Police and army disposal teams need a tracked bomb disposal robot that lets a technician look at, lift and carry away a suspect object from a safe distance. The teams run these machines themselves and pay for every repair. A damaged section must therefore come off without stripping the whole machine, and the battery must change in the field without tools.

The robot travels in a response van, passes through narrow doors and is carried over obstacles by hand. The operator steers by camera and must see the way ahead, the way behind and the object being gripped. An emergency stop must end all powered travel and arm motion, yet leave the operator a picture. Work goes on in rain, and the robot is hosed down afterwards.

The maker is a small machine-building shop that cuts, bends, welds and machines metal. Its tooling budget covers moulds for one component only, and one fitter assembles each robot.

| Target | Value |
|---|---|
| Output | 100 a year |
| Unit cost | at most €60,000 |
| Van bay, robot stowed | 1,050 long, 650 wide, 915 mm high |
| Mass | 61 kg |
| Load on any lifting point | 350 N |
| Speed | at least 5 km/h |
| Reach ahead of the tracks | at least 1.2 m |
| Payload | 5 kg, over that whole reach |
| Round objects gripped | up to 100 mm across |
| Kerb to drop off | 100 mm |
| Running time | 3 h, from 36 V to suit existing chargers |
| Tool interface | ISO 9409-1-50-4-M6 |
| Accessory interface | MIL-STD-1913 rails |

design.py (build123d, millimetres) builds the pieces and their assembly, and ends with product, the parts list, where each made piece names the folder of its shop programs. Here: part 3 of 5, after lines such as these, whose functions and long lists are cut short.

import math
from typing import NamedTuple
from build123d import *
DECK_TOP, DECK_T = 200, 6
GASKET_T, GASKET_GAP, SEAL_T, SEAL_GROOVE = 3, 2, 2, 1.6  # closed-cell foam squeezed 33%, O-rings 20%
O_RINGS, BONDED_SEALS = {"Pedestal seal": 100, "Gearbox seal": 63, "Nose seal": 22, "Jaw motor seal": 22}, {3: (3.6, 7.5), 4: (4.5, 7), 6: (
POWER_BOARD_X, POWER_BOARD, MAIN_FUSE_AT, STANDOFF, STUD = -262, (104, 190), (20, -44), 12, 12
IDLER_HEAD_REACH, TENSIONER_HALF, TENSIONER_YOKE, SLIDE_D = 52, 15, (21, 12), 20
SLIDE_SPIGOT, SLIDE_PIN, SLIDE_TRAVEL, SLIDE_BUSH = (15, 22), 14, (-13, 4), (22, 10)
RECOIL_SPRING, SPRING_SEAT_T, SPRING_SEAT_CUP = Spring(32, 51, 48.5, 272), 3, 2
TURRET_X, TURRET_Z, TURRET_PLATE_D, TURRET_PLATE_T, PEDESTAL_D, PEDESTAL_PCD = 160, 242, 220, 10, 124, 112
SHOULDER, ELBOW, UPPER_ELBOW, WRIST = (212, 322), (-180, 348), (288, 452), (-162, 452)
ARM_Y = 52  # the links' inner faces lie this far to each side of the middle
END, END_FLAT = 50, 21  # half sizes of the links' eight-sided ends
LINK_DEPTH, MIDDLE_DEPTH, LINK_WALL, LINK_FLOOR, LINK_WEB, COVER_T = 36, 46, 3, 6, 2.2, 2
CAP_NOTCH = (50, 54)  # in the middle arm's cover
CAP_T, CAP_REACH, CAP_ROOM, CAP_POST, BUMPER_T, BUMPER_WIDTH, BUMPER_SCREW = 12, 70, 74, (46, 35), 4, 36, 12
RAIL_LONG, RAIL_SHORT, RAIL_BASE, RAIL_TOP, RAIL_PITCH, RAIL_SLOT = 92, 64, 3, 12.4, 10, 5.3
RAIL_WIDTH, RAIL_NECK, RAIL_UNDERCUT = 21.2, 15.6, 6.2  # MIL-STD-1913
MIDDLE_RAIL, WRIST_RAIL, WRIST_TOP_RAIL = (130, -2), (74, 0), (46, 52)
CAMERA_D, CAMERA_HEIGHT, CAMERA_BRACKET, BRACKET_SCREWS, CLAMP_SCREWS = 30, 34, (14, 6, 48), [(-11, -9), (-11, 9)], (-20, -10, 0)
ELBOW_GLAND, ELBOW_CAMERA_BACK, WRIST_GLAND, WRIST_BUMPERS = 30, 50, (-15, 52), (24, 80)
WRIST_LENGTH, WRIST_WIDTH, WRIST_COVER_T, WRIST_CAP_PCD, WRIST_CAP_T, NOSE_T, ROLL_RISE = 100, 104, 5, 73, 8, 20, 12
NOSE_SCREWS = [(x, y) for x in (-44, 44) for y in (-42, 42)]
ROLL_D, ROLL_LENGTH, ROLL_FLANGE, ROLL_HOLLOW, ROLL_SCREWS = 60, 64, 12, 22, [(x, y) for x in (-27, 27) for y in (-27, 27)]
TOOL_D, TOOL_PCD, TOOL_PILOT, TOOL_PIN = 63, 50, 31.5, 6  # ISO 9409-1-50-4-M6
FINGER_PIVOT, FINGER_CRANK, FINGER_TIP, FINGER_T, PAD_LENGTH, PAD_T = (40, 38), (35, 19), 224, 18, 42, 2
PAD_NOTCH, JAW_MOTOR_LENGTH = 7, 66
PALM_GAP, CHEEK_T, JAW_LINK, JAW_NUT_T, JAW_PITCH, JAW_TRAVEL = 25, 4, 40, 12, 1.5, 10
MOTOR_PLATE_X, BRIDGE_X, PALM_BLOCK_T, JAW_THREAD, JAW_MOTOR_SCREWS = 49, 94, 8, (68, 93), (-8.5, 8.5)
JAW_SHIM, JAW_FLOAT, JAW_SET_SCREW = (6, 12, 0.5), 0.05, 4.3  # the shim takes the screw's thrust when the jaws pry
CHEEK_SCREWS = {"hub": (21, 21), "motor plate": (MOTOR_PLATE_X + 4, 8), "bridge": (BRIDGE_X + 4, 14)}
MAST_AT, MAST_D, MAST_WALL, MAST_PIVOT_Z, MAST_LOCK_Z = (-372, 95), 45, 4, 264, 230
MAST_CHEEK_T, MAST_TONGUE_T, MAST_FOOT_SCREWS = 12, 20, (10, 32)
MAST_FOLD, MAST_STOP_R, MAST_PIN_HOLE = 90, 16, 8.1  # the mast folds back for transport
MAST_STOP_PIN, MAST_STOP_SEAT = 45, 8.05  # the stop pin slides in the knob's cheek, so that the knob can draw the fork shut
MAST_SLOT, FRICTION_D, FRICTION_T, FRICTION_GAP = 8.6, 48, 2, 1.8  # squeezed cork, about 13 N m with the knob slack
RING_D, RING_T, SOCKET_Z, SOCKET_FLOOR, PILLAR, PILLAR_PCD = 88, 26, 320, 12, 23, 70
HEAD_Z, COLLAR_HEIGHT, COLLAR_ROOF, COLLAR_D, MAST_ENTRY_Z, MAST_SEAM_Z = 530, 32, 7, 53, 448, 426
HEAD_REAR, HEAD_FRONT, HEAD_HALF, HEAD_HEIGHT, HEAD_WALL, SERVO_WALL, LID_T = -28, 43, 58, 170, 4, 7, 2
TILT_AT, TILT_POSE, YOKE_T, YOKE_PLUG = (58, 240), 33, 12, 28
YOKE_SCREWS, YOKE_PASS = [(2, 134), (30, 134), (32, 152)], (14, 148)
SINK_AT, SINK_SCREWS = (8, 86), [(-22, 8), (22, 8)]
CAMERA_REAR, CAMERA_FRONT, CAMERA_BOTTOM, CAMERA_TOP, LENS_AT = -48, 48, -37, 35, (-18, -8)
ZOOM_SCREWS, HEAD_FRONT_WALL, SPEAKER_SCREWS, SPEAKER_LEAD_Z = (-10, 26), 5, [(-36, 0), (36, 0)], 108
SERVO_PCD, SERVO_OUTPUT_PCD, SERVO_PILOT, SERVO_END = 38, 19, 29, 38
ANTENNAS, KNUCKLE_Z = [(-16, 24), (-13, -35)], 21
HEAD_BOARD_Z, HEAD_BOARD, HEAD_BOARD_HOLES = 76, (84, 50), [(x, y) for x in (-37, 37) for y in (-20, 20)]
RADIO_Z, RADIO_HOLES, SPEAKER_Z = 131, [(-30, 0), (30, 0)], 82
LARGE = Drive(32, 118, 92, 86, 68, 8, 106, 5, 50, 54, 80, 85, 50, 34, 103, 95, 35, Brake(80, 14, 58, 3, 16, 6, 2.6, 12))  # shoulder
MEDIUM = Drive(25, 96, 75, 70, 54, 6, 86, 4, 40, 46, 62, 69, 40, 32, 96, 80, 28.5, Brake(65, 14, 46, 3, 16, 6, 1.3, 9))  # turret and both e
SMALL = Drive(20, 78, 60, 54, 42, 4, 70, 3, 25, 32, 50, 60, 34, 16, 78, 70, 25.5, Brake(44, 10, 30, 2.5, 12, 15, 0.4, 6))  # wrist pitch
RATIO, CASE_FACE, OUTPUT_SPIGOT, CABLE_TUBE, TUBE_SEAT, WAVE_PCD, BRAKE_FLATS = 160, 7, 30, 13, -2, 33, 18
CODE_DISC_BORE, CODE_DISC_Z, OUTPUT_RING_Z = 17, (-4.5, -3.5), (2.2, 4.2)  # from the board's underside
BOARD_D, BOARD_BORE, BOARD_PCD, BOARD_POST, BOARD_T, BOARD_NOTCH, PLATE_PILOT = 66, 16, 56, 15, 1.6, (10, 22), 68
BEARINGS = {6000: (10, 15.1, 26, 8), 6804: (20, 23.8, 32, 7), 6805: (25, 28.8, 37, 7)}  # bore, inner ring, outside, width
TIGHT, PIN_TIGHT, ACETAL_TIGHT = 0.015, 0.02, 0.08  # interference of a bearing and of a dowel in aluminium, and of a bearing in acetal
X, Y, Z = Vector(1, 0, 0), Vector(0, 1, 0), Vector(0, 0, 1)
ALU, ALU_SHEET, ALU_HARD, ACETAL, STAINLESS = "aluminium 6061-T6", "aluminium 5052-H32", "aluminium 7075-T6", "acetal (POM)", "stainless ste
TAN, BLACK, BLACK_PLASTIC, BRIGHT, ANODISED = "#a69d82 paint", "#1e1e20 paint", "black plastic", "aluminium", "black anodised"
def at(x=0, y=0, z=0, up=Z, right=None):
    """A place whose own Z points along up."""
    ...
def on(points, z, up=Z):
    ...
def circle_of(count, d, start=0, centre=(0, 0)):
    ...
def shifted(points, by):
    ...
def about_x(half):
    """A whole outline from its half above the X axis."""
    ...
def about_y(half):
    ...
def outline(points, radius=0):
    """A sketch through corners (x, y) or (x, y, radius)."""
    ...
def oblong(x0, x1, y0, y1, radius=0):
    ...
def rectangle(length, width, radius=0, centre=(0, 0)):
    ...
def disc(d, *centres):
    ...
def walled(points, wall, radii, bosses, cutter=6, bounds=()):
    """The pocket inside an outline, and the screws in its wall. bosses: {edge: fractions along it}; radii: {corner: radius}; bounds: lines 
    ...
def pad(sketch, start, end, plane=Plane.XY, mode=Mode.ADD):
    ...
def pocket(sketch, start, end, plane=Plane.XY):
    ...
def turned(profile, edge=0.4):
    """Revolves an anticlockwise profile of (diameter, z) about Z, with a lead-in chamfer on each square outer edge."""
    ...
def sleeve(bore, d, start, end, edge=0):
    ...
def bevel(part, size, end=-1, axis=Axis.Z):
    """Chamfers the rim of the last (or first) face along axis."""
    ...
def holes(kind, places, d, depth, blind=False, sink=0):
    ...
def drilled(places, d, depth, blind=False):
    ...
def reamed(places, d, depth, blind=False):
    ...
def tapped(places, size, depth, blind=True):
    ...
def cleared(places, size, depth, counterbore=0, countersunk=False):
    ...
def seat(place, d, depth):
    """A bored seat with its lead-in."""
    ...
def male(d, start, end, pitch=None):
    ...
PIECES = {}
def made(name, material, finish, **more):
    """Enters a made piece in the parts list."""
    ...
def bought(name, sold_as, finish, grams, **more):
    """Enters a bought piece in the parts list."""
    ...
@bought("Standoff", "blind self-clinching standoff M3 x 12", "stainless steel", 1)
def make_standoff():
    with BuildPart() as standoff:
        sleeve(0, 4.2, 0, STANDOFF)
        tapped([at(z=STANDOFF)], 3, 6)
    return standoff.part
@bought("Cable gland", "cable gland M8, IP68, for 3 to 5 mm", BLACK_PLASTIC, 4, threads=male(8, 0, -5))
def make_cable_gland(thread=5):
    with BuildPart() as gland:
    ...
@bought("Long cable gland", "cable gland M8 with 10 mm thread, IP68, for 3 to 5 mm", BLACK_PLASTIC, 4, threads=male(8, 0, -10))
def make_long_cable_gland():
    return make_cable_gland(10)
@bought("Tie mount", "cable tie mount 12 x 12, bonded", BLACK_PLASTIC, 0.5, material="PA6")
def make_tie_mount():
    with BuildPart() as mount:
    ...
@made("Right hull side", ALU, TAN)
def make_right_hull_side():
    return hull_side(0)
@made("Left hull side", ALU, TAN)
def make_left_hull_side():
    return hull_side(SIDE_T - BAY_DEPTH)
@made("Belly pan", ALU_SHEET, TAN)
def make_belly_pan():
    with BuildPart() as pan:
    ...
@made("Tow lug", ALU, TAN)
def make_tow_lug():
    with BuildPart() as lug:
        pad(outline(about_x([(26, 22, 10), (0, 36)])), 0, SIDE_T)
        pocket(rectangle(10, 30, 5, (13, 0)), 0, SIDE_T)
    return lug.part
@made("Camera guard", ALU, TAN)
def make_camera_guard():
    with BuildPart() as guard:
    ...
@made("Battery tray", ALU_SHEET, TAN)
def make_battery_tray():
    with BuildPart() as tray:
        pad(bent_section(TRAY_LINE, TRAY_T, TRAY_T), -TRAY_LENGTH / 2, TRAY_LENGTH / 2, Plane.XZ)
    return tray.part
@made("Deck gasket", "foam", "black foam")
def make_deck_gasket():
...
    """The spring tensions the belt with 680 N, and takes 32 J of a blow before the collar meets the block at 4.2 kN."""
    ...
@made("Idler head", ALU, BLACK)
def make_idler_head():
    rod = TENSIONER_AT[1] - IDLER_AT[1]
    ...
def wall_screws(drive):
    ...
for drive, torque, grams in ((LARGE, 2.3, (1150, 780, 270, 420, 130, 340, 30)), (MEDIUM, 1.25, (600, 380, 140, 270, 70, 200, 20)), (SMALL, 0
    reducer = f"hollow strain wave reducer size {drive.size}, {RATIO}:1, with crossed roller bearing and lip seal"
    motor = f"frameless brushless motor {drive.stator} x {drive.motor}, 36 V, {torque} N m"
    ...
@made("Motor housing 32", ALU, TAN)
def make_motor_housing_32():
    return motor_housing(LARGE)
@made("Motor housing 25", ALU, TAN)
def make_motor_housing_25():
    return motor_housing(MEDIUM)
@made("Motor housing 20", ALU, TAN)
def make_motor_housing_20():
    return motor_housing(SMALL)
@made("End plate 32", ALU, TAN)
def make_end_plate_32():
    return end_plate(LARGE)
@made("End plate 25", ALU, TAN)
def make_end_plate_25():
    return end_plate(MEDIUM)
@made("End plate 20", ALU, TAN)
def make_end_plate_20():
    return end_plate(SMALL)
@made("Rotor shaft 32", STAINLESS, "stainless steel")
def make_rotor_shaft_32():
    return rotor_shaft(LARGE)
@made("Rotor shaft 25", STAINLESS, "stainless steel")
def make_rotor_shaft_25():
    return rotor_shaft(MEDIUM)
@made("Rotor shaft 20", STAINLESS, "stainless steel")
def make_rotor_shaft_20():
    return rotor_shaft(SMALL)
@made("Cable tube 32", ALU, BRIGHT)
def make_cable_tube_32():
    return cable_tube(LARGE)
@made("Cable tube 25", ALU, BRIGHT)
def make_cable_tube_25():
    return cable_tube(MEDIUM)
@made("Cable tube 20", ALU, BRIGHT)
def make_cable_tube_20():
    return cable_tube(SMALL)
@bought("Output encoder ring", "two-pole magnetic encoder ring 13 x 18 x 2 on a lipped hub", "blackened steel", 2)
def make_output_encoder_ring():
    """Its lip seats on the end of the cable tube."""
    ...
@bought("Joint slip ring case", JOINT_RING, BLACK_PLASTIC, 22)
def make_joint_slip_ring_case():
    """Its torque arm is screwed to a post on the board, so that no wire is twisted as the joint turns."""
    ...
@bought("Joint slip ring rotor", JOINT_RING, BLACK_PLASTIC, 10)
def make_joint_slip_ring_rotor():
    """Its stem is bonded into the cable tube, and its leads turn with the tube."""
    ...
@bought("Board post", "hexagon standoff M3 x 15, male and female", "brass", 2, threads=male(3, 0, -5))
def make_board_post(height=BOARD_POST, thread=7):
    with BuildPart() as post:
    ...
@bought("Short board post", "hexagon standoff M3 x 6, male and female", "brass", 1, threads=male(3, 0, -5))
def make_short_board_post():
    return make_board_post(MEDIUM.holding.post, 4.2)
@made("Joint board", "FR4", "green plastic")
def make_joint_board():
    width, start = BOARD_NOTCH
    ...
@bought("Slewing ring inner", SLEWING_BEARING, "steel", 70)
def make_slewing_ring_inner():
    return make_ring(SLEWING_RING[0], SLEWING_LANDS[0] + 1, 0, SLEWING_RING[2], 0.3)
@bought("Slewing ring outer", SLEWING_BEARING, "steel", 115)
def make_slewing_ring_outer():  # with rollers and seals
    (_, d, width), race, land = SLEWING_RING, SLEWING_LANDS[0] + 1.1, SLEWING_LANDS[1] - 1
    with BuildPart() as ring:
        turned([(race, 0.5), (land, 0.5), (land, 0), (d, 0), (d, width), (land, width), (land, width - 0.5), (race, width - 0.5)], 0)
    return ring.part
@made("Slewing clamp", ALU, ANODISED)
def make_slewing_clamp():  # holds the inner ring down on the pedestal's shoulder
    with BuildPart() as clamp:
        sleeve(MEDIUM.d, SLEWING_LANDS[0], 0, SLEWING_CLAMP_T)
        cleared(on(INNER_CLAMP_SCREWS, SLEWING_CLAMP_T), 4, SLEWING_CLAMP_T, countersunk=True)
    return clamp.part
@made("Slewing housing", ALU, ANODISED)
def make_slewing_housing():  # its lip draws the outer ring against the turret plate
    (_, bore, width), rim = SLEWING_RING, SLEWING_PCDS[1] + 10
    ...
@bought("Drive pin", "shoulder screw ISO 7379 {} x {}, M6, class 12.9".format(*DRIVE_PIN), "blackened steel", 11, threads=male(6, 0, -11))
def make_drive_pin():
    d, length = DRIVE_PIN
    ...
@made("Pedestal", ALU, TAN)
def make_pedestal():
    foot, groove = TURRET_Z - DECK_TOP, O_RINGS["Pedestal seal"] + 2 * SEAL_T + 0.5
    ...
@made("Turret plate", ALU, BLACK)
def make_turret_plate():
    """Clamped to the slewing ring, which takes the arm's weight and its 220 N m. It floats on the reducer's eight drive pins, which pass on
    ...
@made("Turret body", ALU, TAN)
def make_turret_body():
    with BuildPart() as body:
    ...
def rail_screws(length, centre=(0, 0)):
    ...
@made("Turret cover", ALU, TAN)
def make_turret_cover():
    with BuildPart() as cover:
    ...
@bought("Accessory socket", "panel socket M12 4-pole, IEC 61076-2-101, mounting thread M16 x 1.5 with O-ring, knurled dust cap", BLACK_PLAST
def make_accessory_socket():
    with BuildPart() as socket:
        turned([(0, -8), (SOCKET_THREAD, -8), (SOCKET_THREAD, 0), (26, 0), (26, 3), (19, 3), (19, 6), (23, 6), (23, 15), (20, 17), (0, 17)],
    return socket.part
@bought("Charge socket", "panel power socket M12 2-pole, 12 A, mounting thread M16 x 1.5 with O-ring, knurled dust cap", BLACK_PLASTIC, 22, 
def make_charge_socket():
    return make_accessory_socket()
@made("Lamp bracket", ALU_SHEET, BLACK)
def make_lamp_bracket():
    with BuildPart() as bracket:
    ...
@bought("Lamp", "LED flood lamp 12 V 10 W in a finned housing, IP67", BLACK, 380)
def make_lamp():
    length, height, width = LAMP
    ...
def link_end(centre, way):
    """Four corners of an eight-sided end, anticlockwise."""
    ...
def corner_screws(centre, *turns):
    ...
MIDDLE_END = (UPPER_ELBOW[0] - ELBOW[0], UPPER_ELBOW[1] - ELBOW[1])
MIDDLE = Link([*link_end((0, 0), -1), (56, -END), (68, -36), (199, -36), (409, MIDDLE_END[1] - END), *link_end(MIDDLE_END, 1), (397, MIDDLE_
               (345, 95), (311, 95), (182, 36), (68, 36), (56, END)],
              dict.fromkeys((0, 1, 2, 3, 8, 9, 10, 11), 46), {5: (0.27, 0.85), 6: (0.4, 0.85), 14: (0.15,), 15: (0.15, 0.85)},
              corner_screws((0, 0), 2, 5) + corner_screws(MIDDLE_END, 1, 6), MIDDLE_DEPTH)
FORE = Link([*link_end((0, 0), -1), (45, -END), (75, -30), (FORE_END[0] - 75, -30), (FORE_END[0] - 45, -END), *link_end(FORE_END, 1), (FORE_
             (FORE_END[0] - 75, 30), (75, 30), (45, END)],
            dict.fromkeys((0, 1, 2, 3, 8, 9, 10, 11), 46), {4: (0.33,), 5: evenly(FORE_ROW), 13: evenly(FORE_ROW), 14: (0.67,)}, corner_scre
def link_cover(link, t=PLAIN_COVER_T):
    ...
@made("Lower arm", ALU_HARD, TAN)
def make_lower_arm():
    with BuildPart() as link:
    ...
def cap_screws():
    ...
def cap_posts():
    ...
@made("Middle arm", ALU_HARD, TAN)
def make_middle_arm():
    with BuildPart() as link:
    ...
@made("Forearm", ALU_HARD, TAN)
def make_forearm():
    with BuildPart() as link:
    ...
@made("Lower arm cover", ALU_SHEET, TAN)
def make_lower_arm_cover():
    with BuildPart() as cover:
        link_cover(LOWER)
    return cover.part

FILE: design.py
@made("Middle arm cover", ALU_SHEET, TAN)
def make_middle_arm_cover():
    with BuildPart() as cover:
        link_cover(MIDDLE, COVER_T)
        pocket(disc(CAP_ROOM, (0, 0), MIDDLE_END), 0, COVER_T)
        for (x, y), way in (((0, 0), 1), (MIDDLE_END, -1)):  # the harness dips under the cover clear of the edge
            pocket(rectangle(*CAP_NOTCH, 8, (x + way * CAP_NOTCH[0] / 2, y)), 0, COVER_T)
        drilled(on(rail_screws(RAIL_LONG, MIDDLE_RAIL) + cap_posts(), COVER_T), 5.4, COVER_T)
    return cover.part


@made("Forearm cover", ALU_SHEET, TAN)
def make_forearm_cover():
    with BuildPart() as cover:
        link_cover(FORE)
    return cover.part

@made("Ribbed cap", ALU, BLACK)
def make_ribbed_cap():
    with BuildPart() as cap:
        pad(outline(about_x([(END + 1, END_FLAT + 1, 12), (END_FLAT + 4, END + 1, 12), (-CAP_REACH, END + 1, 5), (-CAP_REACH, 24, 4), (11 - CAP_REACH, 20, 5)])), 0, CAP_T)
        bevel(cap, 1.5)
        pocket(outline(about_x([(46, 18, 10), (20, 40, 10), (-38, 46, 6), (-38, 26, 6), (-54, 20, 6)])), 0, CAP_T - 4)
        for y in (-19, 0, 19):
            pocket(rectangle(200, 8 if y else 5, 0, (0, y)), CAP_T - 2.5, CAP_T)
        cleared(on(cap_screws()[:2], CAP_T), 3, CAP_T)
        cleared(on(cap_screws()[2:], CAP_T), 4, CAP_T, counterbore=4)
    return cap.part


@made("End bumper", "PA12", BLACK_PLASTIC)
def make_end_bumper():
    half, skin = BUMPER_WIDTH / 2, [(END_FLAT - 6, END + 0.3), (END_FLAT + 0.2, END + 0.3), (END, END_FLAT + 0.4), (END, -END_FLAT)]
    slope = at(0, 0, 0, Z, (X + Y).normalized())
    with BuildPart() as bumper:
        pad(outline([*skin, (END + BUMPER_T, -END_FLAT), (END + BUMPER_T, END_FLAT + 2), (END_FLAT + 2, END + 3), (END_FLAT - 6, END + 2)]), -half, half)
        for z in (-half, half - 5):
            pad(outline([*skin[1:], (END + BUMPER_T, -END_FLAT), (END + 11, 8 - END_FLAT, 4), (END + 11, END_FLAT + 4, 8), (END_FLAT + 12, END + 3, 3), (END_FLAT + 2, END + 3)]), z, z + 5)
        pad(slope * outline(about_x([(94, 17, 4), (81, 17, 4), (76, 6, 3), (62, 7, 3), (END + 2, 14)])), -6, 6)  # cleat for an accessory's cable
        cleared([at(END + BUMPER_T, y, 0, X) for y in (-BUMPER_SCREW, BUMPER_SCREW)], 3, BUMPER_T)
    return bumper.part


@made("Barrel guard", "PA12", BLACK_PLASTIC)
def make_barrel_guard():
    bore, end = MEDIUM.d + 0.8, 2 * ARM_Y - 2
    ribs = [p for z in (20, 46, 72, end - 6) for p in ((bore + 5, z), (bore + 20, z), (bore + 20, z + 6), (bore + 5, z + 6))]
    with BuildPart() as guard:
        turned([(MEDIUM.pilot + 2, 4), (bore + 5, 4), *ribs[:-1], (bore, end), (bore, CASE_FACE), (MEDIUM.pilot + 2, CASE_FACE)], 0)
        pad(outline([(0, 0), (END + 2, -8), (80, 22), (80, 80), (10, 80)]), 0, end, mode=Mode.INTERSECT)
        cleared(on(wall_screws(MEDIUM)[:2], 4, -Z), 4, CASE_FACE - 4)
    return guard.part


def rail_slots(length):
    count = int(length // RAIL_PITCH) - 1
    return [(k - (count - 1) / 2) * RAIL_PITCH for k in range(count)]


def rail_section(play=0):
    wide, neck = RAIL_WIDTH / 2 + play, RAIL_NECK / 2 + play
    return about_y([(neck, RAIL_BASE), (neck, RAIL_UNDERCUT), (wide, RAIL_UNDERCUT + wide - neck), (wide, RAIL_TOP - 2.4), (wide - 2.4 - play, RAIL_TOP + play)])


def accessory_rail(length):
    ear = length / 2 - 14
    quarter = [(length / 2, 13, 2), (ear + 5, 20, 4), (ear - 5, 20, 4), (ear - 12, RAIL_WIDTH / 2 + 0.4, 5)]
    with BuildPart() as rail:
        pad(outline(about_y([(x, -y, r) for x, y, r in reversed(quarter)] + quarter)), 0, RAIL_BASE)
        pad(outline(rail_section()), -length / 2, length / 2, Plane.YZ)
        for x in rail_slots(length):
            pocket(rectangle(RAIL_SLOT, 30, 0, (x, 0)), RAIL_TOP - 3, RAIL_TOP)
        cleared(on(rail_screws(length), RAIL_BASE), 4, RAIL_BASE)
    return rail.part


@made("Long rail", ALU, ANODISED)
def make_long_rail():
    return accessory_rail(RAIL_LONG)


@made("Short rail", ALU, ANODISED)
def make_short_rail():
    return accessory_rail(RAIL_SHORT)


def clamp_screws(side):
    return [at(x, 15 * side, RAIL_TOP - 1, Y * side) for x in CLAMP_SCREWS]


@made("Camera clamp", "PA12", BLACK_PLASTIC)
def make_camera_clamp():
    half = RAIL_SHORT / 2
    with BuildPart() as clamp:
        pad(outline(about_y([(15, 6), (15, 18), (19, 24, 4), (19, CAMERA_HEIGHT + 19, 14)])), -half, half, Plane.YZ)
        pocket(disc(CAMERA_D, (0, CAMERA_HEIGHT)), -half, half, Plane.YZ)
        pocket(outline(rail_section(0.1)), -half, half, Plane.YZ)  # the slit takes up the printer's tolerance
        pocket(oblong(-0.75, 0.75, RAIL_TOP, CAMERA_HEIGHT), -half, half, Plane.YZ)
        cleared(clamp_screws(-1), 3, 30)  # the screws lie in the rail's slots
    return clamp.part


@bought("Arm camera", "sealed bullet camera 30 x 120 with LED ring, 12 V 2 W, with lead", BLACK, 110)
def make_arm_camera():
    with BuildPart() as camera:
        turned([(0, -36), (24, -36), (CAMERA_D, -33), (CAMERA_D, 62), (26, 64), (26, 66), (28, 66), (28, 84), (26, 86), (22, 86), (20, 82), (0, 82)], 0)
    return camera.part


@made("Camera bracket", ALU, BLACK)
def make_camera_bracket():
    (x, top, z), half = CAMERA_BRACKET, RAIL_SHORT / 2
    with BuildPart() as bracket:
        pad(outline([(0, -16), (8, -16), (x + half, z - 20, 6), (x + half, z + 21, 4), (x - half, z + 21, 4), (x - half, z - 21, 4), (0, z - 21, 4)]), -top, 6 - top, Plane.XZ)
        pad(oblong(0, 8, -16, z + 5), 6 - top, 18, Plane.XZ)
        cleared([at(8, v, w, X) for v, w in BRACKET_SCREWS], 4, 8)
        tapped([at(u, top, w, Y) for u, w in rail_screws(RAIL_SHORT, (x, z))], 4, 6, blind=False)
    return bracket.part


# ================================================================ wrist and gripper
WRIST_OUTLINE = [*link_end((0, 0), -1), (WRIST_LENGTH, -END, 0), (WRIST_LENGTH, END, 0)]
WRIST_SCREWS = corner_screws((0, 0), 2, 5) + [(WRIST_LENGTH - 6, s * (END - 6)) for s in (-1, 1)]


def nose_place():
    """The wrist's front face: Z along the roll axis, Y up."""
    return at(WRIST_LENGTH, 0, ARM_Y, X, -Z)


@made("Wrist housing", ALU, TAN)
def make_wrist_housing():
    room, front = END - 5, WRIST_LENGTH - 5
    with BuildPart() as housing:
        pad(outline(WRIST_OUTLINE, 9), 1, WRIST_WIDTH)
        pocket(outline(about_x([(front, room, 20), (-room, room, room - 0.5)])), CASE_FACE, WRIST_WIDTH)
        pocket(oblong(SMALL.d / 2 + 6, front, -room, room, 20), 3.5, CASE_FACE)
        seat(at(z=1, up=-Z), SMALL.pilot, CASE_FACE - 1)
        cleared(on(wall_screws(SMALL), 1, -Z), SMALL.case_screw, CASE_FACE - 1, countersunk=True)
        tapped(on(WRIST_SCREWS, WRIST_WIDTH), 3, 8)
        holes("flat", [nose_place() * at(0, ROLL_RISE)], ROLL_D + 2, 16)
        tapped([nose_place() * place for place in on(NOSE_SCREWS, 0)], 4, 7)
        tapped([at(x, END, z, Y) for x, z in rail_screws(RAIL_SHORT, WRIST_TOP_RAIL)], 4, 5, blind=False)
        tapped([at(WRIST_GLAND[0], END, WRIST_GLAND[1], Y)], 8, 8, blind=False)
        tapped([at(-END, y, z, -X) for z in WRIST_BUMPERS for y in (-BUMPER_SCREW, BUMPER_SCREW)], 3, 8, blind=False)
    return housing.part


@made("Wrist cover", ALU, TAN)
def make_wrist_cover():
    with BuildPart() as cover:
        pad(outline(WRIST_OUTLINE, 9), 0, WRIST_COVER_T)
        bevel(cover, 1)
        pocket(disc(WRIST_CAP_PCD - 9), 0, WRIST_COVER_T)
        cleared(on(WRIST_SCREWS, WRIST_COVER_T), 3, WRIST_COVER_T)
        tapped(on(circle_of(6, WRIST_CAP_PCD, 30), WRIST_COVER_T), 3, WRIST_COVER_T, blind=False)
        tapped(on(rail_screws(RAIL_SHORT, WRIST_RAIL), WRIST_COVER_T), 4, WRIST_COVER_T, blind=False)
    return cover.part


@made("Wrist cap", ALU, BLACK)
def make_wrist_cap():
    bore, d = WRIST_CAP_PCD - 9, WRIST_CAP_PCD + 9
    with BuildPart() as cap:
        turned([(bore, 0), (d, 0), (d, WRIST_CAP_T), (bore + 2, WRIST_CAP_T), (bore - 4, 22), (0, 22), (0, 19), (bore - 7, 19), (bore, WRIST_CAP_T - 4)])
        pocket(disc(26, *circle_of(6, d + 16)), 0, WRIST_CAP_T)  # scallops between the screws
        for y in (-9, 9):
            pocket(rectangle(44, 7, 3.4, (0, y)), 21, 22)
        cleared(on(circle_of(6, WRIST_CAP_PCD, 30), WRIST_CAP_T), 3, WRIST_CAP_T)
    return cap.part


@made("Wrist nose", ALU, TAN)
def make_wrist_nose():
    with BuildPart() as nose:
        pad(oblong(ARM_Y - WRIST_WIDTH - WRIST_COVER_T, ARM_Y - 1, -END, END, 4), 0, NOSE_T)
        bevel(nose, 2)
        pocket(outline(about_y([(28, -46), (46, -28), (46, 24), (34, 36), (34, 47)]), 5), 0, NOSE_T - 8)
        seat(at(0, ROLL_RISE, NOSE_T), ROLL_D, 8)
        cleared(on(NOSE_SCREWS, NOSE_T), 4, NOSE_T, counterbore=5.5)
        tapped(on(shifted(ROLL_SCREWS, (0, ROLL_RISE)), NOSE_T), 4, 8, blind=False)
    return nose.part


ROLL_DRIVE = "hollow strain wave servo actuator 60 mm, 100:1, 36 V 40 W, with driver, encoder, spring-applied brake for 20 N m at the flange and crossed roller bearing, flange to ISO 9409-1-50-4-M6 with pin hole"
SLIP_RING = "capsule slip ring 12.5 mm, two ways of 5 A and two of 2 A"
JAW_DRIVE = f"sealed planetary servo gearmotor 22 x {JAW_MOTOR_LENGTH} with flat motor, 36 V 30 W, 3 N m at 60 rpm, with driver, encoder and shaft seal"


@bought("Roll actuator", ROLL_DRIVE, "steel", 510)
def make_roll_actuator():
    with BuildPart() as actuator:
        turned([(13, -ROLL_LENGTH), (ROLL_D - 0.04, -ROLL_LENGTH), (ROLL_D - 0.04, 4), (40.2, 4), (40.2, -ROLL_HOLLOW - 6), (13, -ROLL_HOLLOW - 6)], 0)
        with BuildSketch():
            RectangleRounded(66, 66, 6)
            Circle(25, mode=Mode.SUBTRACT)
        extrude(amount=4)
        cleared(on(ROLL_SCREWS, 4), 4, 4)
        tapped(on([(-9.5, 0), (9.5, 0)], -ROLL_LENGTH, -Z), 2.5, 6)
    return actuator.part


@bought("Roll flange", ROLL_DRIVE, "steel", 150)
def make_roll_flange():
    with BuildPart() as flange:
        turned([(12.6, -ROLL_HOLLOW - 6), (40, -ROLL_HOLLOW - 6), (40, 4.3), (TOOL_D, 4.3), (TOOL_D, ROLL_FLANGE), (TOOL_PILOT, ROLL_FLANGE), (TOOL_PILOT, ROLL_FLANGE - 5),
                (23, ROLL_FLANGE - 5), (23, -ROLL_HOLLOW), (12.6, -ROLL_HOLLOW)])
        tapped(on(circle_of(4, TOOL_PCD, 45), ROLL_FLANGE), 6, ROLL_FLANGE - 4.3, blind=False)
        reamed(on(circle_of(1, TOOL_PCD), ROLL_FLANGE), TOOL_PIN, ROLL_FLANGE - 4.3)  # for a tool's locating pin
    return flange.part


@bought("Slip ring case", SLIP_RING, BLACK_PLASTIC, 9)
def make_slip_ring_case():
    with BuildPart() as case:
        turned([(0, -2), (25, -2), (25, 0), (12.5, 0), (12.5, 18), (6.1, 18), (6.1, 4), (0, 4)], 0)
        cleared(on([(-9.5, 0), (9.5, 0)], 0), 2.5, 2)
    return case.part


@bought("Slip ring rotor", SLIP_RING, BLACK_PLASTIC, 4)
def make_slip_ring_rotor():  # its drive sleeve reaches into the roll flange
    end = ROLL_LENGTH - ROLL_HOLLOW
    with BuildPart() as rotor:
        turned([(0, 4), (6, 4), (6, end - 5), (12.5, end - 5), (12.5, end), (0, end)], 0)
    return rotor.part


def cheek_taps(which, size, depth):
    x, y = CHEEK_SCREWS[which]
    tapped([at(x, v * y, s * PALM_GAP / 2, Z * s) for v in (-1, 1) for s in (-1, 1)], size, depth)


@made("Gripper hub", ALU_HARD, BRIGHT)
def make_gripper_hub():
    with BuildPart() as hub:
        pad(disc(TOOL_D + 3), 0, 6, Plane.YZ)
        pad(disc(TOOL_PILOT - 0.06), -4, 0, Plane.YZ)
        for s in (-1, 1):
            pad(rectangle(14, PALM_GAP, 2, (s * CHEEK_SCREWS["hub"][1], 0)), 6, 27, Plane.YZ)
        pocket(disc(23), -4, 6, Plane.YZ)
        pocket(disc(O_RINGS["Jaw motor seal"] + 2 * SEAL_GROOVE), -4, -2, Plane.YZ)  # its O-ring keeps water from the motor's plug
        cleared([at(6, y, z, X) for y, z in circle_of(4, TOOL_PCD, 45)], 6, 6)
        cheek_taps("hub", 4, 9.5)
    return hub.part


@made("Palm cheek", ALU, BRIGHT)
def make_palm_cheek():
    x, y = FINGER_PIVOT
    with BuildPart() as cheek:
        pad(outline(about_x([(BRIDGE_X + PALM_BLOCK_T + 3, 22, 5), (x + 24, 25, 10), (x + 10, y + 13, 11), (x - 13, y + 13, 11), (14, 28, 6)])), 0, CHEEK_T)
        pocket(disc(14, (32, 0), (74, 0)), 0, CHEEK_T)
        reamed(on([(x, -y), (x, y)], CHEEK_T), 6 - PIN_TIGHT, CHEEK_T)
        for which, (u, v) in CHEEK_SCREWS.items():
            cleared(on([(u, -v), (u, v)], CHEEK_T), 3 if which == "motor plate" else 4, CHEEK_T, countersunk=which == "bridge")
    return cheek.part


@made("Motor plate", ALU, BRIGHT)
def make_motor_plate():
    front = MOTOR_PLATE_X + PALM_BLOCK_T
    with BuildPart() as plate:
        pad(rectangle(26, PALM_GAP, 1), MOTOR_PLATE_X, front, Plane.YZ)
        pocket(disc(10), MOTOR_PLATE_X, MOTOR_PLATE_X + 3.5, Plane.YZ)
        drilled([at(front, 0, 0, X)], 7, PALM_BLOCK_T)
        cleared([at(front, y, 0, X) for y in JAW_MOTOR_SCREWS], 2.5, PALM_BLOCK_T, counterbore=3)
        cheek_taps("motor plate", 3, 5)
    return plate.part


@made("Palm bridge", ALU, BRIGHT)
def make_palm_bridge():
    with BuildPart() as bridge:
        pad(rectangle(40, PALM_GAP, 2), BRIDGE_X, BRIDGE_X + PALM_BLOCK_T, Plane.YZ)
        pocket(disc(16), BRIDGE_X, BRIDGE_X + 3, Plane.YZ)  # for the thrust bearing
        reamed([at(BRIDGE_X + 3, 0, 0, -X)], 8, PALM_BLOCK_T - 3)
        cheek_taps("bridge", 4, 8)
    return bridge.part


@bought("Jaw motor", JAW_DRIVE, "steel", 145)
def make_jaw_motor():
    with BuildPart() as motor:
        turned([(0, -JAW_MOTOR_LENGTH), (20, -JAW_MOTOR_LENGTH), (22, 2 - JAW_MOTOR_LENGTH), (22, 0), (9.98, 0), (9.98, 3), (6.05, 3), (6.05, -6), (0, -6)], 0)
        tapped(on([(x, 0) for x in JAW_MOTOR_SCREWS], 0), 2.5, 5)
    return motor.part


@bought("Jaw motor shaft", JAW_DRIVE, "steel", 2)
def make_jaw_motor_shaft():
    with BuildPart() as shaft:
        sleeve(0, 5.98, -6, 15)
        pocket(oblong(-3, 3, 2.5, 4), 8, 15)
    return shaft.part


@made("Jaw screw", STAINLESS, "stainless steel", threads=male(10, JAW_THREAD[0], JAW_THREAD[1]))
def make_jaw_screw():
    plate, (first, last) = MOTOR_PLATE_X + PALM_BLOCK_T, JAW_THREAD
    start = plate + JAW_SHIM[2] + JAW_FLOAT
    with BuildPart() as screw:
        turned([(0, start), (14, start), (14, first - 2.5), (7.8, first - 2.5), (7.8, first), (10, first), (10, last), (4.96, last), (4.96, last + 8.5), (0, last + 8.5)])
        reamed([at(z=start, up=-Z)], 6, 7, blind=True)
        tapped([at(0, 7, plate + JAW_SET_SCREW, Y)], 4, 5, blind=False)
    return screw.part


@made("Jaw nut", "phosphor bronze", "bronze", threads=[{"male": False, "d": 10, "pitch": JAW_PITCH, "from": [-JAW_NUT_T / 2, 0, 0], "to": [JAW_NUT_T / 2, 0, 0]}])
def make_jaw_nut():
    with BuildPart() as nut:
        pad(rectangle(JAW_NUT_T, 2 * FINGER_CRANK[1] + 10, 4), -FINGER_T / 2, FINGER_T / 2)
        reamed(on([(0, s * FINGER_CRANK[1]) for s in (-1, 1)], FINGER_T / 2), 4 - PIN_TIGHT, FINGER_T)
        tapped([at(JAW_NUT_T / 2, 0, 0, X)], 10, JAW_NUT_T, blind=False)
    return nut.part


@made("Jaw link", "stainless steel 304", "stainless steel")
def make_jaw_link():
    with BuildPart() as link:
        pad(oblong(-5, JAW_LINK + 5, -5, 5, 5), 0, 3)
        reamed(on([(0, 0), (JAW_LINK, 0)], 3), 4.05, 3)
    return link.part


NOTCH_AT = (FINGER_TIP - PAD_LENGTH / 2, PAD_T + PAD_NOTCH)


def pad_places():
    """On both flanks of a finger's V notch, Z toward the work."""
    flanks = [(s, Vector(s * PAD_LENGTH / 2, -PAD_NOTCH).normalized()) for s in (-1, 1)]
    return [at(*(Vector(*NOTCH_AT) + way * 12.5), way.cross(Z) * s, way) for s, way in flanks]


@made("Finger", ALU_HARD, BRIGHT)
def make_finger():
    (x, y), half, heel = FINGER_CRANK, FINGER_T / 2, FINGER_TIP - PAD_LENGTH
    with BuildPart() as finger:
        pad(outline([(x - 5.5, y - 5.5, 5.5), (x + 4, y - 5.5, 5), (50, 28, 6), (98, 27, 20), (142, 29, 14), (heel, 16, 5), (heel, PAD_T), (*NOTCH_AT, 3),
                     (FINGER_TIP, PAD_T), (FINGER_TIP, 7, 2), (208, 20, 20), (149, 56, 24), (56, 56, 30), (x - 5.5, 48, 10)]), -half, half)
        for end in (0, -1):
            bevel(finger, 1, end)
        reamed([at(*FINGER_PIVOT, half)], 6.05, FINGER_T)
        reamed([at(x, y, half)], 4 - PIN_TIGHT, FINGER_T)
        drilled(on([(u, 42) for u in range(76, 150, 17)], half), 13, FINGER_T)
        drilled(on([(164, 34), (182, 26)], half), 8, FINGER_T)
        drilled([at(197, 17, half)], 7, FINGER_T)
    return finger.part


@made("Finger pad", "rubber NBR", "black rubber")
def make_finger_pad():
    with BuildPart() as grip:
        pad(rectangle(PAD_LENGTH / 2 - 2, FINGER_T - 2, 1), 0, PAD_T)
    return grip.part


# ================================================================ mast and head
def mast_stop(pivot):
    return circle_of(1, 2 * MAST_STOP_R, 270 + MAST_FOLD / 2, (0, pivot))


@made("Mast cheek", ALU, BLACK)
def make_mast_cheek():
    pivot = MAST_PIVOT_Z - DECK_TOP
    with BuildPart() as cheek:
        pad(outline([(-22, 0), (42, 0), (42, 18, 6), (26, 44, 20), (26, pivot + 26, 24), (-26, pivot + 26, 24), (-26, 30, 10)]), 0, MAST_CHEEK_T)
        drilled(on([(0, pivot), (0, MAST_LOCK_Z - DECK_TOP)], MAST_CHEEK_T), MAST_PIN_HOLE, MAST_CHEEK_T)
        reamed(on(mast_stop(pivot), MAST_CHEEK_T), MAST_STOP_SEAT, MAST_CHEEK_T)
        tapped([at(x, 0, MAST_CHEEK_T / 2, -Y) for x in MAST_FOOT_SCREWS], 6, 12)
    return cheek.part


@made("Friction disc", "cork", "cork")
def make_friction_disc():  # rubber-bonded cork
    with BuildPart() as lining:
        sleeve(MAST_SLOT, FRICTION_D, 0, FRICTION_T)
        drilled(on(mast_stop(0), FRICTION_T), MAST_SLOT, FRICTION_T)
    return lining.part


@made("Mast hinge", ALU, BLACK)
def make_mast_hinge():
    top, lock, half = SOCKET_Z - MAST_PIVOT_Z, MAST_LOCK_Z - MAST_PIVOT_Z, MAST_TONGUE_T / 2
    sweep = MAST_FOLD / 2 - math.degrees((MAST_SLOT - 8) / 2 / MAST_STOP_R)
    with BuildPart() as hinge:
        pad(outline([(-46, lock - 2, 4), (-20, lock - 2, 6), (-12, lock - 12, 6), (20, lock - 12, 12), (22, top), (-22, top), (-22, 22, 8), (-46, 12, 6)]), -half, half)
        for end in (0, -1):
            bevel(hinge, 1, end)
        pocket(oblong(-39, -28, lock + 6, -11, 5), -half, half)
        with BuildSketch():  # the stop pin ends the fold with a lock hole in line
            SlotArc(Edge.make_circle(MAST_STOP_R, start_angle=270 - sweep, end_angle=270 + sweep), MAST_SLOT)
        extrude(amount=half, both=True, mode=Mode.SUBTRACT)
        drilled([at(z=half)], MAST_PIN_HOLE, MAST_TONGUE_T)
        for fold in (0, MAST_FOLD):
            holes("drill", on(circle_of(1, -2 * lock, 270 - fold), -half, -Z), MAST_PIN_HOLE, MAST_TONGUE_T, sink=MAST_PIN_HOLE + 2)
        tapped([at(x, top, 0, Y) for x in (-12, 12)], 6, 16)
    return hinge.part


@bought("Mast knob", "lobed clamping knob 50 mm with brass bush M8", BLACK_PLASTIC, 35)
def make_mast_knob():
    with BuildPart() as knob:
        turned([(0, 0), (22, 0), (22, 5), (50, 8), (50, 17), (44, 20), (0, 20)], 0)
        pocket(disc(16, *circle_of(7, 58)), 5, 20)
        tapped([at(up=-Z)], 8, 14.5)
    return knob.part


@bought("Mast lock pin", "self-locking ball lock pin 8 x 50", "stainless steel", 34)
def make_mast_lock_pin():
    with BuildPart() as pin:
        turned([(0, -57), (5.5, -57), (7.95, -54), (7.95, 0), (13, 0), (13, 10), (20, 13), (20, 17), (7, 17), (7, 20), (0, 20)], 0.8)
    return pin.part


PILLARS = circle_of(4, PILLAR_PCD, 20)
RING_HOLLOWS = [p for start in (44, 70) for p in circle_of(4, (RING_D + MAST_D) / 2, start)]  # milled from below to lighten both rings


@made("Mast socket", ALU, BLACK)
def make_mast_socket():
    with BuildPart() as socket:
        turned([(0, 0), (RING_D, 0), (RING_D, RING_T), (MAST_D + 0.2, RING_T), (MAST_D + 0.2, SOCKET_FLOOR), (0, SOCKET_FLOOR)], 1)
        cleared(on([(-12, 0), (12, 0)], 0, -Z), 6, SOCKET_FLOOR)
        tapped(on(PILLARS, RING_T), 5, 14)
        holes("flat", on(RING_HOLLOWS, 0, -Z), 13, RING_T - 3)
    return socket.part


@made("Mast clamp", ALU, BLACK)
def make_mast_clamp():
    with BuildPart() as clamp:
        sleeve(MAST_D + 0.2, RING_D, 0, RING_T, 1)
        cleared(on(PILLARS, RING_T), 5, RING_T, counterbore=6)
        holes("flat", on(RING_HOLLOWS, 0, -Z), 13, RING_T - 3)
        tapped([at(0, -RING_D / 2, RING_T / 2, -Y), at(RING_D / 2, 0, RING_T / 2, X)], 6, (RING_D - MAST_D) / 2 + 0.5, blind=False)
    return clamp.part


@made("Mast pillar", ALU, BRIGHT)
def make_mast_pillar():
    with BuildPart() as pillar:
        sleeve(0, 13, 0, PILLAR, 0.4)
        cleared([at(z=PILLAR)], 5, PILLAR)
    return pillar.part


def collar_screws(d):
    """About the mast's axis, 0 at the head's underside."""
    return [at(x, y, 9 - COLLAR_HEIGHT, Vector(x, y).normalized(), Z) for x, y in circle_of(3, d, 60)]


@made("Mast tube", ALU, TAN)
def make_mast_tube():
    with BuildPart() as tube:
        sleeve(MAST_D - 2 * MAST_WALL, MAST_D, SOCKET_Z + SOCKET_FLOOR - HEAD_Z, -COLLAR_ROOF)
        pocket(disc(MAST_D + 2) - disc(MAST_D - 1), MAST_SEAM_Z - HEAD_Z, MAST_SEAM_Z - HEAD_Z + 2.5)
        tapped(collar_screws(MAST_D), 4, MAST_WALL + 0.5, blind=False)
        tapped([at(-MAST_D / 2, 0, MAST_ENTRY_Z - HEAD_Z, -X)], 8, MAST_WALL + 0.5, blind=False)
    return tube.part


@made("Mast collar", ALU, TAN)
def make_mast_collar():
    with BuildPart() as collar:
        turned([(MAST_D + 0.2, -COLLAR_HEIGHT), (COLLAR_D, -COLLAR_HEIGHT), (COLLAR_D, -14), (64, -9), (64, -1), (0, -1), (0, -COLLAR_ROOF), (MAST_D + 0.2, -COLLAR_ROOF)])
        drilled([at(z=-1)], 10, COLLAR_ROOF - 1)
        cleared(on(circle_of(4, SERVO_OUTPUT_PCD, 45), -1), 3, COLLAR_ROOF - 1)
        cleared(collar_screws(COLLAR_D), 4, (COLLAR_D - MAST_D) / 2 + 0.5)
    return collar.part


SERVO = "hollow-shaft worm-geared servo motor 44 mm, 12 V 6 W, 2 N m, sealed, with output bearings and magnetic angle sensor"


@bought("Head servo", SERVO, BLACK, 130)
def make_head_servo():
    with BuildPart() as case:
        turned([(26.2, 2), (SERVO_PILOT - 0.04, 2), (SERVO_PILOT - 0.04, SERVO_WALL + 1), (44, SERVO_WALL + 1), (44, SERVO_END), (9, SERVO_END), (9, 20), (26.2, 20)], 0.3)
        tapped(on(circle_of(4, SERVO_PCD, 45), SERVO_WALL + 1, -Z), 3, 7)
    return case.part


@bought("Head servo output", SERVO, "steel", 35)
def make_head_servo_output():
    with BuildPart() as output:
        sleeve(9, 26, 0, 20, 0.4)
        tapped(on(circle_of(4, SERVO_OUTPUT_PCD, 45), 0, -Z), 3, 8)
    return output.part


def servo_holes(place):
    seat(place, SERVO_PILOT, SERVO_WALL)
    cleared([place * p for p in on(circle_of(4, SERVO_PCD, 45), 0)], 3, SERVO_WALL, countersunk=True)


def head_room():
    """The pocket of the head box and the lid's screws, as (y, z)."""
    low = SERVO_WALL - HEAD_WALL
    return walled([(-HEAD_HALF, low), (HEAD_HALF, low), (HEAD_HALF, HEAD_HEIGHT), (-HEAD_HALF, HEAD_HEIGHT)], HEAD_WALL, dict.fromkeys(range(4), 12),
                  {1: (0.23, 0.48, 0.73), 3: (0.27, 0.52, 0.77)}, 8.5)


def lid_screws():
    return head_room()[1] + [(s * (HEAD_HALF - 4.5), z) for s in (-1, 1) for z in (4.5, HEAD_HEIGHT - 4.5)] + [(0, 4)]


@made("Head box", ALU, TAN)
def make_head_box():
    front = HEAD_FRONT - HEAD_FRONT_WALL
    posts = shifted(HEAD_BOARD_HOLES, (0, HEAD_BOARD_Z)) + shifted(RADIO_HOLES, (0, RADIO_Z))
    with BuildPart() as box:
        pad(oblong(-HEAD_HALF, HEAD_HALF, 0, HEAD_HEIGHT, 3), HEAD_REAR, HEAD_FRONT, Plane.YZ)
        bevel(box, 1.5, -1, Axis.X)
        pocket(head_room()[0], HEAD_REAR, front, Plane.YZ)
        pocket(oblong(-30, 30, 14, SPEAKER_LEAD_Z - 8, 12), front, HEAD_FRONT - 2, Plane.YZ)
        tapped([at(HEAD_REAR, y, z, -X) for y, z in lid_screws()], 3, 8)
        servo_holes(at(up=-Z))
        drilled(on(ANTENNAS, HEAD_HEIGHT), 8.2, HEAD_WALL)
        drilled([at(YOKE_PASS[0], HEAD_HALF, YOKE_PASS[1], Y)], 7, HEAD_WALL)
        drilled([at(HEAD_FRONT, 0, SPEAKER_LEAD_Z, X)], 7, HEAD_FRONT_WALL)
        tapped([at(x, s * HEAD_HALF, z, Y * s) for s in (-1, 1) for x, z in YOKE_SCREWS + shifted(SINK_SCREWS, SINK_AT)], 3, HEAD_WALL + 0.5, blind=False)
        tapped([at(HEAD_FRONT, y, z, X) for y, z in posts + shifted(SPEAKER_SCREWS, (0, SPEAKER_Z))], 3, HEAD_FRONT_WALL, blind=False)
    return box.part


@made("Head lid", ALU_SHEET, TAN)
def make_head_lid():
    with BuildPart() as lid:
        pad(oblong(-HEAD_HALF, HEAD_HALF, 0, HEAD_HEIGHT, 3), 0, LID_T)
        cleared(on(lid_screws(), LID_T), 3, LID_T)
    return lid.part


@made("Heat sink", ALU, TAN)
def make_heat_sink():
    with BuildPart() as sink:
        pad(rectangle(68, 74, 4), 0, 12)
        bevel(sink, 3)
        for y in (-26, -18, -10, -2, 18):
            pocket(rectangle(90, 5, 0, (0, y)), 4, 12)
        cleared(on(SINK_SCREWS, 12), 3, 12, counterbore=4)
    return sink.part


@bought("Speaker", "waterproof loudspeaker 64 mm, 8 ohm 3 W", BLACK_PLASTIC, 60)
def make_speaker():
    with BuildPart() as speaker:
        turned([(0, 0), (64, 0), (64, 22), (58, 32), (40, 38), (0, 40)], 0)
        pad(rectangle(82, 12, 5), 0, 4)
        cleared(on(SPEAKER_SCREWS, 4), 3, 4)
    return speaker.part


@bought("Radio", "two-band radio with video encoder, CAN bridge and audio, 12 V 10 W", BLACK, 140)
def make_radio():
    with BuildPart() as radio:
        pad(rectangle(68, 34, 3), 0, 3)
        pad(rectangle(52, 34, 3), 3, 16)
        cleared(on(RADIO_HOLES, 3), 3, 3)
    return radio.part


def antenna(profile):
    with BuildPart() as whip:
        turned([(0, -13), (8, -13), (8, 0), (16, 0), (16, 6), (13, 6), (13, 12), (16, 12), (16, 28), *profile], 0)
        pad(disc(20, (0, KNUCKLE_Z)), -6, 6, Plane.XZ)  # swivel knuckle and its rivet
        pad(disc(8, (0, KNUCKLE_Z)), -9.5, 9.5, Plane.XZ)
    return whip.part


@bought("Video antenna", "sheathed dipole antenna 2.4 GHz, 50 ohm, bulkhead stud M8, U.FL pigtail", BLACK_PLASTIC, 70, threads=male(8, 0, -13))
def make_video_antenna():
    return antenna([(15, 30), (20, 190), (17, 197), (8, 201), (0, 201)])


@bought("Data antenna", "sheathed whip antenna 900 MHz, 50 ohm, bulkhead stud M8, U.FL pigtail", BLACK_PLASTIC, 45, threads=male(8, 0, -13))
def make_data_antenna():
    return antenna([(15, 30), (15, 44), (10, 52), (10, 186), (13, 188), (13, 197), (7, 201), (0, 201)])


@made("Head board", "FR4", "green plastic")
def make_head_board():
    with BuildPart() as board:
        pad(rectangle(*HEAD_BOARD), 0, BOARD_T)
        pocket(disc(3.2, *HEAD_BOARD_HOLES), 0, BOARD_T)
    return board.part


YOKE_OUTLINE = [(-6, 125, 4), (48, 125, 4), (52, 186, 40), (TILT_AT[0] + 28, TILT_AT[1] + 13, 20), (TILT_AT[0] - 12, TILT_AT[1] + 28, 20), (5, 186, 40), (-6, 168, 10)]


@made("Right yoke arm", ALU, TAN)
def make_right_yoke_arm():
    with BuildPart() as arm:
        pad(outline(YOKE_OUTLINE), 0, YOKE_T)
        bevel(arm, 2)
        pocket(outline([(8, 164), (44, 164), (46, 188), (62, 222), (38, 228), (12, 184)], 6), 0, YOKE_T - 4)
        reamed([at(*TILT_AT, 0, -Z)], 8 - PIN_TIGHT, 8, blind=True)
        cleared(on(YOKE_SCREWS, YOKE_T), 3, YOKE_T, counterbore=4)
    return arm.part


@made("Left yoke arm", "PA12", TAN)
def make_left_yoke_arm():  # hollow for the camera's wires
    run = Vector(*TILT_AT) - Vector(*YOKE_PASS)
    with BuildPart() as arm:
        pad(outline(YOKE_OUTLINE), -YOKE_T - 6, 0)
        bevel(arm, 2, 0)
        pocket(at(*YOKE_PASS, 0, Z, run.normalized()) * oblong(-6, run.length, -6, 6, 5), -YOKE_T - 3, -3)
        pocket(disc(10, YOKE_PASS, TILT_AT), -4, 0)
        pocket(disc(YOKE_PLUG, TILT_AT), -YOKE_T - 6, -3)
        cleared(on(circle_of(4, SERVO_OUTPUT_PCD, 45 - TILT_POSE, TILT_AT), 0), 3, 3)
        cleared(on(YOKE_SCREWS, -YOKE_T - 6, -Z), 3, YOKE_T + 6, counterbore=10)
    return arm.part


@bought("Yoke plug", "rubber blanking plug 28 mm", "black rubber", 2, material="rubber EPDM")
def make_yoke_plug():
    with BuildPart() as plug:
        turned([(0, 0), (YOKE_PLUG - 3, 0), (YOKE_PLUG - 3, -3), (YOKE_PLUG + 0.6, -3), (YOKE_PLUG + 0.6, 0), (YOKE_PLUG + 4, 0), (YOKE_PLUG + 2, 1.5), (0, 1.5)], 0)
    return plug.part


CAMERA_HALF = HEAD_HALF - 1
BEZEL_SCREWS = [(s * (CAMERA_HALF - 4.5), z) for s in (-1, 1) for z in (CAMERA_BOTTOM + 4.5, CAMERA_TOP - 4.5)]
CAMERA_FLUTES = [(-36, 4, 44, 12), (29, 4, 40, 3.5), (36, 17, 14, 3.5), (43, 17, 14, 3.5)]  # x, z, length and width of the recesses in each side


@made("Camera housing", ALU, TAN)
def make_camera_housing():
    with BuildPart() as housing:
        pad(oblong(-CAMERA_HALF, CAMERA_HALF, CAMERA_BOTTOM, CAMERA_TOP, 4), CAMERA_REAR, CAMERA_FRONT, Plane.YZ)
        bevel(housing, 2, 0, Axis.X)
        pocket(outline([(3 - CAMERA_HALF, CAMERA_BOTTOM + 3, 14), (CAMERA_HALF - SERVO_WALL, CAMERA_BOTTOM + 3, 11), (CAMERA_HALF - SERVO_WALL, CAMERA_TOP - 2.5, 10.5),
                        (3 - CAMERA_HALF, CAMERA_TOP - 2.5, 15)]), CAMERA_REAR + 3, CAMERA_FRONT, Plane.YZ)
        for side in (-CAMERA_HALF, CAMERA_HALF - 1):
            with BuildSketch(Plane.XZ.offset(side)):
                for x, z, length, width in CAMERA_FLUTES:
                    with Locations((x, z)):
                        SlotOverall(length, width, 90)
            extrude(amount=1, mode=Mode.SUBTRACT)
        servo_holes(at(0, CAMERA_HALF, 0, Y))
        reamed([at(0, -CAMERA_HALF, 0, -Y)], 10, 3)
        tapped([at(CAMERA_FRONT, y, z, X) for y, z in BEZEL_SCREWS], 3, 8)
        cleared([at(x, LENS_AT[0], CAMERA_BOTTOM, -Z) for x in ZOOM_SCREWS], 3, 3)
    return housing.part


@made("Camera bezel", "PA12", TAN)
def make_camera_bezel():
    with BuildPart() as bezel:
        pad(oblong(-CAMERA_HALF, CAMERA_HALF, CAMERA_BOTTOM, CAMERA_TOP, 4), 0, 24, Plane.YZ)
        pocket(oblong(1.5 - CAMERA_HALF, CAMERA_HALF - 1.5, CAMERA_BOTTOM - 5, CAMERA_TOP - 1.5, 2.5), 5, 24, Plane.YZ)
        pocket(outline([(5, CAMERA_BOTTOM - 1), (25, CAMERA_BOTTOM - 1), (25, CAMERA_TOP - 4), (9, CAMERA_TOP - 22)]), -CAMERA_HALF, CAMERA_HALF, Plane.XZ)  # sun hood
        pocket(oblong(7, 10, CAMERA_TOP - 15, CAMERA_TOP - 5, 1.4), -CAMERA_HALF, CAMERA_HALF, Plane.XZ)  # vents in the hood's cheeks
        pocket(disc(34, LENS_AT), 0, 5, Plane.YZ)
        pocket(disc(42, LENS_AT), 0, 2.5, Plane.YZ)
        cleared([at(5, y, z, X) for y, z in BEZEL_SCREWS], 3, 5)
    return bezel.part


@bought("Zoom camera", "zoom block camera 30x, 12 V 4 W", BLACK, 230)
def make_zoom_camera():
    with BuildPart() as camera:
        pad(oblong(LENS_AT[0] - 20, LENS_AT[0] + 20, CAMERA_BOTTOM + 3, LENS_AT[1] + 22, 2), -24, CAMERA_FRONT - 8, Plane.YZ)
        pad(disc(36, LENS_AT), CAMERA_FRONT - 8, CAMERA_FRONT - 1, Plane.YZ)
        tapped([at(x, LENS_AT[0], CAMERA_BOTTOM + 3, -Z) for x in ZOOM_SCREWS], 3, 6)
    return camera.part

# ================================================================ assembly: every copy is placed at its step of the order
PLACES, BODIES, JOINS, JOINTS, COUPLES, LOOPS, STOPS, DRIVES, ORDER = {}, {"hull": []}, [], [], [], [], [], [], []
SPRINGS, FOLLOWERS = [], []
SCREW_STANDARDS = {"Cap": ("ISO4762", "10.9", "zinc steel"), "Sunk": ("ISO10642", "10.9", "zinc steel"),
                   "Button": ("ISO7380", "A2-70", "stainless steel"), "Set": ("ISO4026", "45H", "zinc steel")}


def point(place, x=0, y=0, z=0):
    return [round(v, 3) for v in (place * Pos(x, y, z)).position]


def direction(place, way=Z):
    return [round(v, 6) for v in (place * Pos(way)).position - place.position]


def right_side(x, y, z):
    """For pieces drawn as seen from the robot's right: X forward, Y up."""
    return at(x, y, z, -Y, X)


def left_side(x, y, z):
    return at(x, y, z, Y, -X)


class Bench:
    """Puts copies on one body, in a frame of its own, and notes the steps."""

    def __init__(self, body, frame=Location(), steps=None):
        self.body, self.frame, self.steps = body, frame, [] if steps is None else steps

    def view(self, frame=None, body=None):
        """The same bench, working in another frame or on another body."""
        return Bench(body or self.body, self.frame if frame is None else frame, self.steps)

    def copy(self, piece, place=Location(), body=None):
        PLACES.setdefault(piece, []).append(self.frame * place)
        name = f"{piece}-{len(PLACES[piece])}"
        BODIES.setdefault(body or self.body, []).append(name)
        return name

    def step(self, names, way, travel):
        if isinstance(way, list):
            self.steps.append({"put": names, "path": [direction(self.frame, move) for move in way]})
        else:
            self.steps.append({"put": names, "from": direction(self.frame, way), "travel": travel} if self.steps else {"put": names})

    def put(self, piece, place=Location(), way=Z, travel=60, body=None, **joins):
        name = self.copy(piece, place, body)
        self.step([name], way, travel)
        JOINS.extend([name, other, kind] for kind, other in joins.items())
        return name

    def each(self, piece, places, travel=30, body=None, way=Z, **joins):
        """Copies that each come in along their own Z."""
        ways = {}
        for place in places:
            ways.setdefault(tuple(direction(place, way)), []).append(self.copy(piece, place, body))
        for along, names in ways.items():
            self.step(names, Vector(along), travel)
            JOINS.extend([name, other, kind] for name in names for kind, other in joins.items())
        return [name for names in ways.values() for name in names]

    def screws(self, kind, size, length, places, body=None, clear=8):
        piece, (standard, grade, finish) = f"{kind} screw M{size}x{length}", SCREW_STANDARDS[kind]
        PIECES[piece] = {"bought": f"{standard} M{size}x{length} class {grade} with locking and sealing patch", "finish": finish}
        return self.each(piece, places, length + clear, body)

    def sealed_screws(self, kind, size, length, places):
        """Screws through the hull's skin, each on a bonded seal."""
        self.each(f"Sealing washer M{size}", places, 10)
        self.screws(kind, size, length, [place * at(z=1) for place in places])

    def unit(self, parts, place=Location(), way=Z, travel=60):
        """The parts of one bought unit, {piece: body}, go in together."""
        names = [self.copy(piece, place, body) for piece, body in parts.items()]
        self.step(names, way, travel)
        return names

    def bearing(self, number, place, way, housing, inner_body, outer_body=None, travel=30):
        outer, inner = self.unit({f"Bearing {number} outer": outer_body, f"Bearing {number} inner": inner_body}, place, way, travel)
        if housing:
            JOINS.append([outer, housing, "press"])
        return inner

    def take(self, name, group, way=Z, travel=80):
        self.steps.append({"group": name, "steps": group.steps})
        self.step([f"@{name}"], way, travel)


def joint(name, parent, child, place, kind="hinge", **more):
    JOINTS.append({"name": name, "type": kind, "on": parent, "moves": child, "at": point(place), "axis": direction(place), **more})


def powered(name, by, rated, peak, speed, brake=True):
    DRIVES.append({"joint": name, "by": by, "rated": rated, "peak": peak, "speed": speed, "brake": brake})


for number in BEARINGS:
    PIECES[f"Bearing {number} outer"], PIECES[f"Bearing {number} inner"] = ({"bought": f"BEARING {number}"} for _ in range(2))
for piece, standard in {"Nut M3": "ISO10511 M3", "Nut M8": "ISO4032 M8", "Nut M12": "ISO4035 M12", "Clinch nut": "CLINCH M4", "Clinch stud": f"STUD M3x{STUD}", "Strut pin": "ISO2338 6x20",
                        "Joint dowel": "ISO2338 4x10", "Link pin": "ISO2338 4x24", "Finger pin": "ISO2338 6x32", "Tilt pin": "ISO2338 8x14", "Mast stop pin": f"ISO2338 8x{MAST_STOP_PIN}",
                        "Slide key": "ISO2338 8x30"}.items():
    PIECES[piece] = {"bought": standard, "finish": "stainless steel"}
for size, (bore, d) in BONDED_SEALS.items():
    PIECES[f"Sealing washer M{size}"] = {"bought": f"bonded seal {bore} x {d} x 1, stainless ring with NBR lip", "finish": "stainless steel", "grams": round((d * d - bore * bore) / 200, 2)}
for piece, bore in O_RINGS.items():
    PIECES[piece] = {"bought": f"ORING {bore}x{SEAL_T}", "finish": "black rubber", "material": "rubber NBR"}
PIECES["Gasket stop"] = {"bought": "spacer 4.2 x 6 x 2", "finish": "stainless steel", "grams": 0.2}
PIECES["Rotor spacer"] = {"bought": "spacer ring 25 x 28 x 4", "finish": "stainless steel", "grams": 4}
PIECES["Lead bush"] = {"bought": "insulating nylon bush 6 x 7 x 11", "finish": "white plastic", "material": "PA6", "grams": 0.1}
PIECES["Screw bush"] = {"bought": "sintered bronze bush 5 x 8 x 5", "finish": "bronze", "grams": 1}
PIECES["Thrust washer"], PIECES["Thrust cage"] = ({"bought": "needle thrust bearing AXK 0515 with two AS washers", "finish": "steel", "grams": g} for g in (1, 2))
PIECES["Jaw shim"] = {"bought": "hardened shim ring DIN 988 {} x {} x {}, greased".format(*JAW_SHIM), "finish": "steel", "grams": 0.3}
PIECES["Post washer"] = {"bought": "thick washer DIN 7349 8.4 x 21 x 4", "finish": "stainless steel", "grams": 9}
PIECES["Large washer"] = {"bought": "large washer 6.4 x 24 x 2", "finish": "blackened steel", "grams": 6}
PIECES["Washer M6"] = {"bought": "thick washer DIN 7349 6.4 x 17 x 3", "finish": "stainless steel", "grams": 4.5}
PIECES["Axle washer"] = {"bought": "large washer 5.3 x 14 x 1", "finish": "stainless steel", "grams": 1}
PIECES["Bearing spacer"] = {"bought": "spacer ring 22 x 26 x 4", "finish": "stainless steel", "grams": 4.5}
PIECES["Inner spacer"] = {"bought": "spacer ring 10 x 14 x 4, ground to one width with the outer ring", "finish": "stainless steel", "grams": 2.3}
PIECES["Badge spacer"] = {"bought": "aluminium spacer 10 x 16 x 10", "finish": BRIGHT, "grams": 3.3}
PIECES["Slide bush"] = {"bought": "wrapped PTFE-lined plain bush {} x {} x {}".format(SLIDE_D, *SLIDE_BUSH), "finish": "bronze", "grams": 5}
PIECES["Strut spring"] = {"bought": STRUT, "finish": "blackened steel", "material": "spring steel", "grams": 65}
PIECES["Recoil spring"] = {"bought": "die spring ISO 10243 {d} x {free} free, {rate} N/mm, fitted at {fitted}".format(**RECOIL_SPRING._asdict()),
                           "finish": "blackened steel", "material": "spring steel", "grams": 130}
PIECES["Bogie bush"] = {"bought": "wrapped PTFE-lined plain bush 14 x 16 x 20", "finish": "bronze", "grams": 7}
PIECES["Tilt bush"] = {"bought": "plain polymer bush 8 x 10 x 3", "finish": BLACK_PLASTIC, "grams": 0.2}
PIECES["Encoder ring"] = {"bought": f"reflective optical code disc {CODE_DISC_BORE} x 28 x 1, 600 lines", "finish": BRIGHT, "grams": 1}
PIECES["Window"] = {"bought": "coated glass window 40 x 2", "finish": "clear", "material": "glass", "grams": 6}

ARM_JOINTS = {"turret": (MEDIUM, at(TURRET_X, 0, TURRET_Z, -Z, -X)), "shoulder": (LARGE, right_side(SHOULDER[0], ARM_Y, SHOULDER[1])),
              "elbow": (MEDIUM, right_side(ELBOW[0], ARM_Y, ELBOW[1])), "upper elbow": (MEDIUM, right_side(UPPER_ELBOW[0], ARM_Y, UPPER_ELBOW[1])),
              "wrist pitch": (SMALL, right_side(WRIST[0], ARM_Y, WRIST[1]))}
TURRET_FRAME, WRIST_FRAME = ARM_JOINTS["shoulder"][1], ARM_JOINTS["wrist pitch"][1]
LOWER_FRAME, FORE_FRAME = left_side(SHOULDER[0], ARM_Y, SHOULDER[1]), left_side(UPPER_ELBOW[0], ARM_Y, UPPER_ELBOW[1])
MIDDLE_FRAME = right_side(ELBOW[0], -ARM_Y, ELBOW[1])
ROLL_FRAME = WRIST_FRAME * nose_place() * at(0, ROLL_RISE, NOSE_T)
GRIPPER_FRAME = right_side(*point(ROLL_FRAME, z=ROLL_FLANGE))
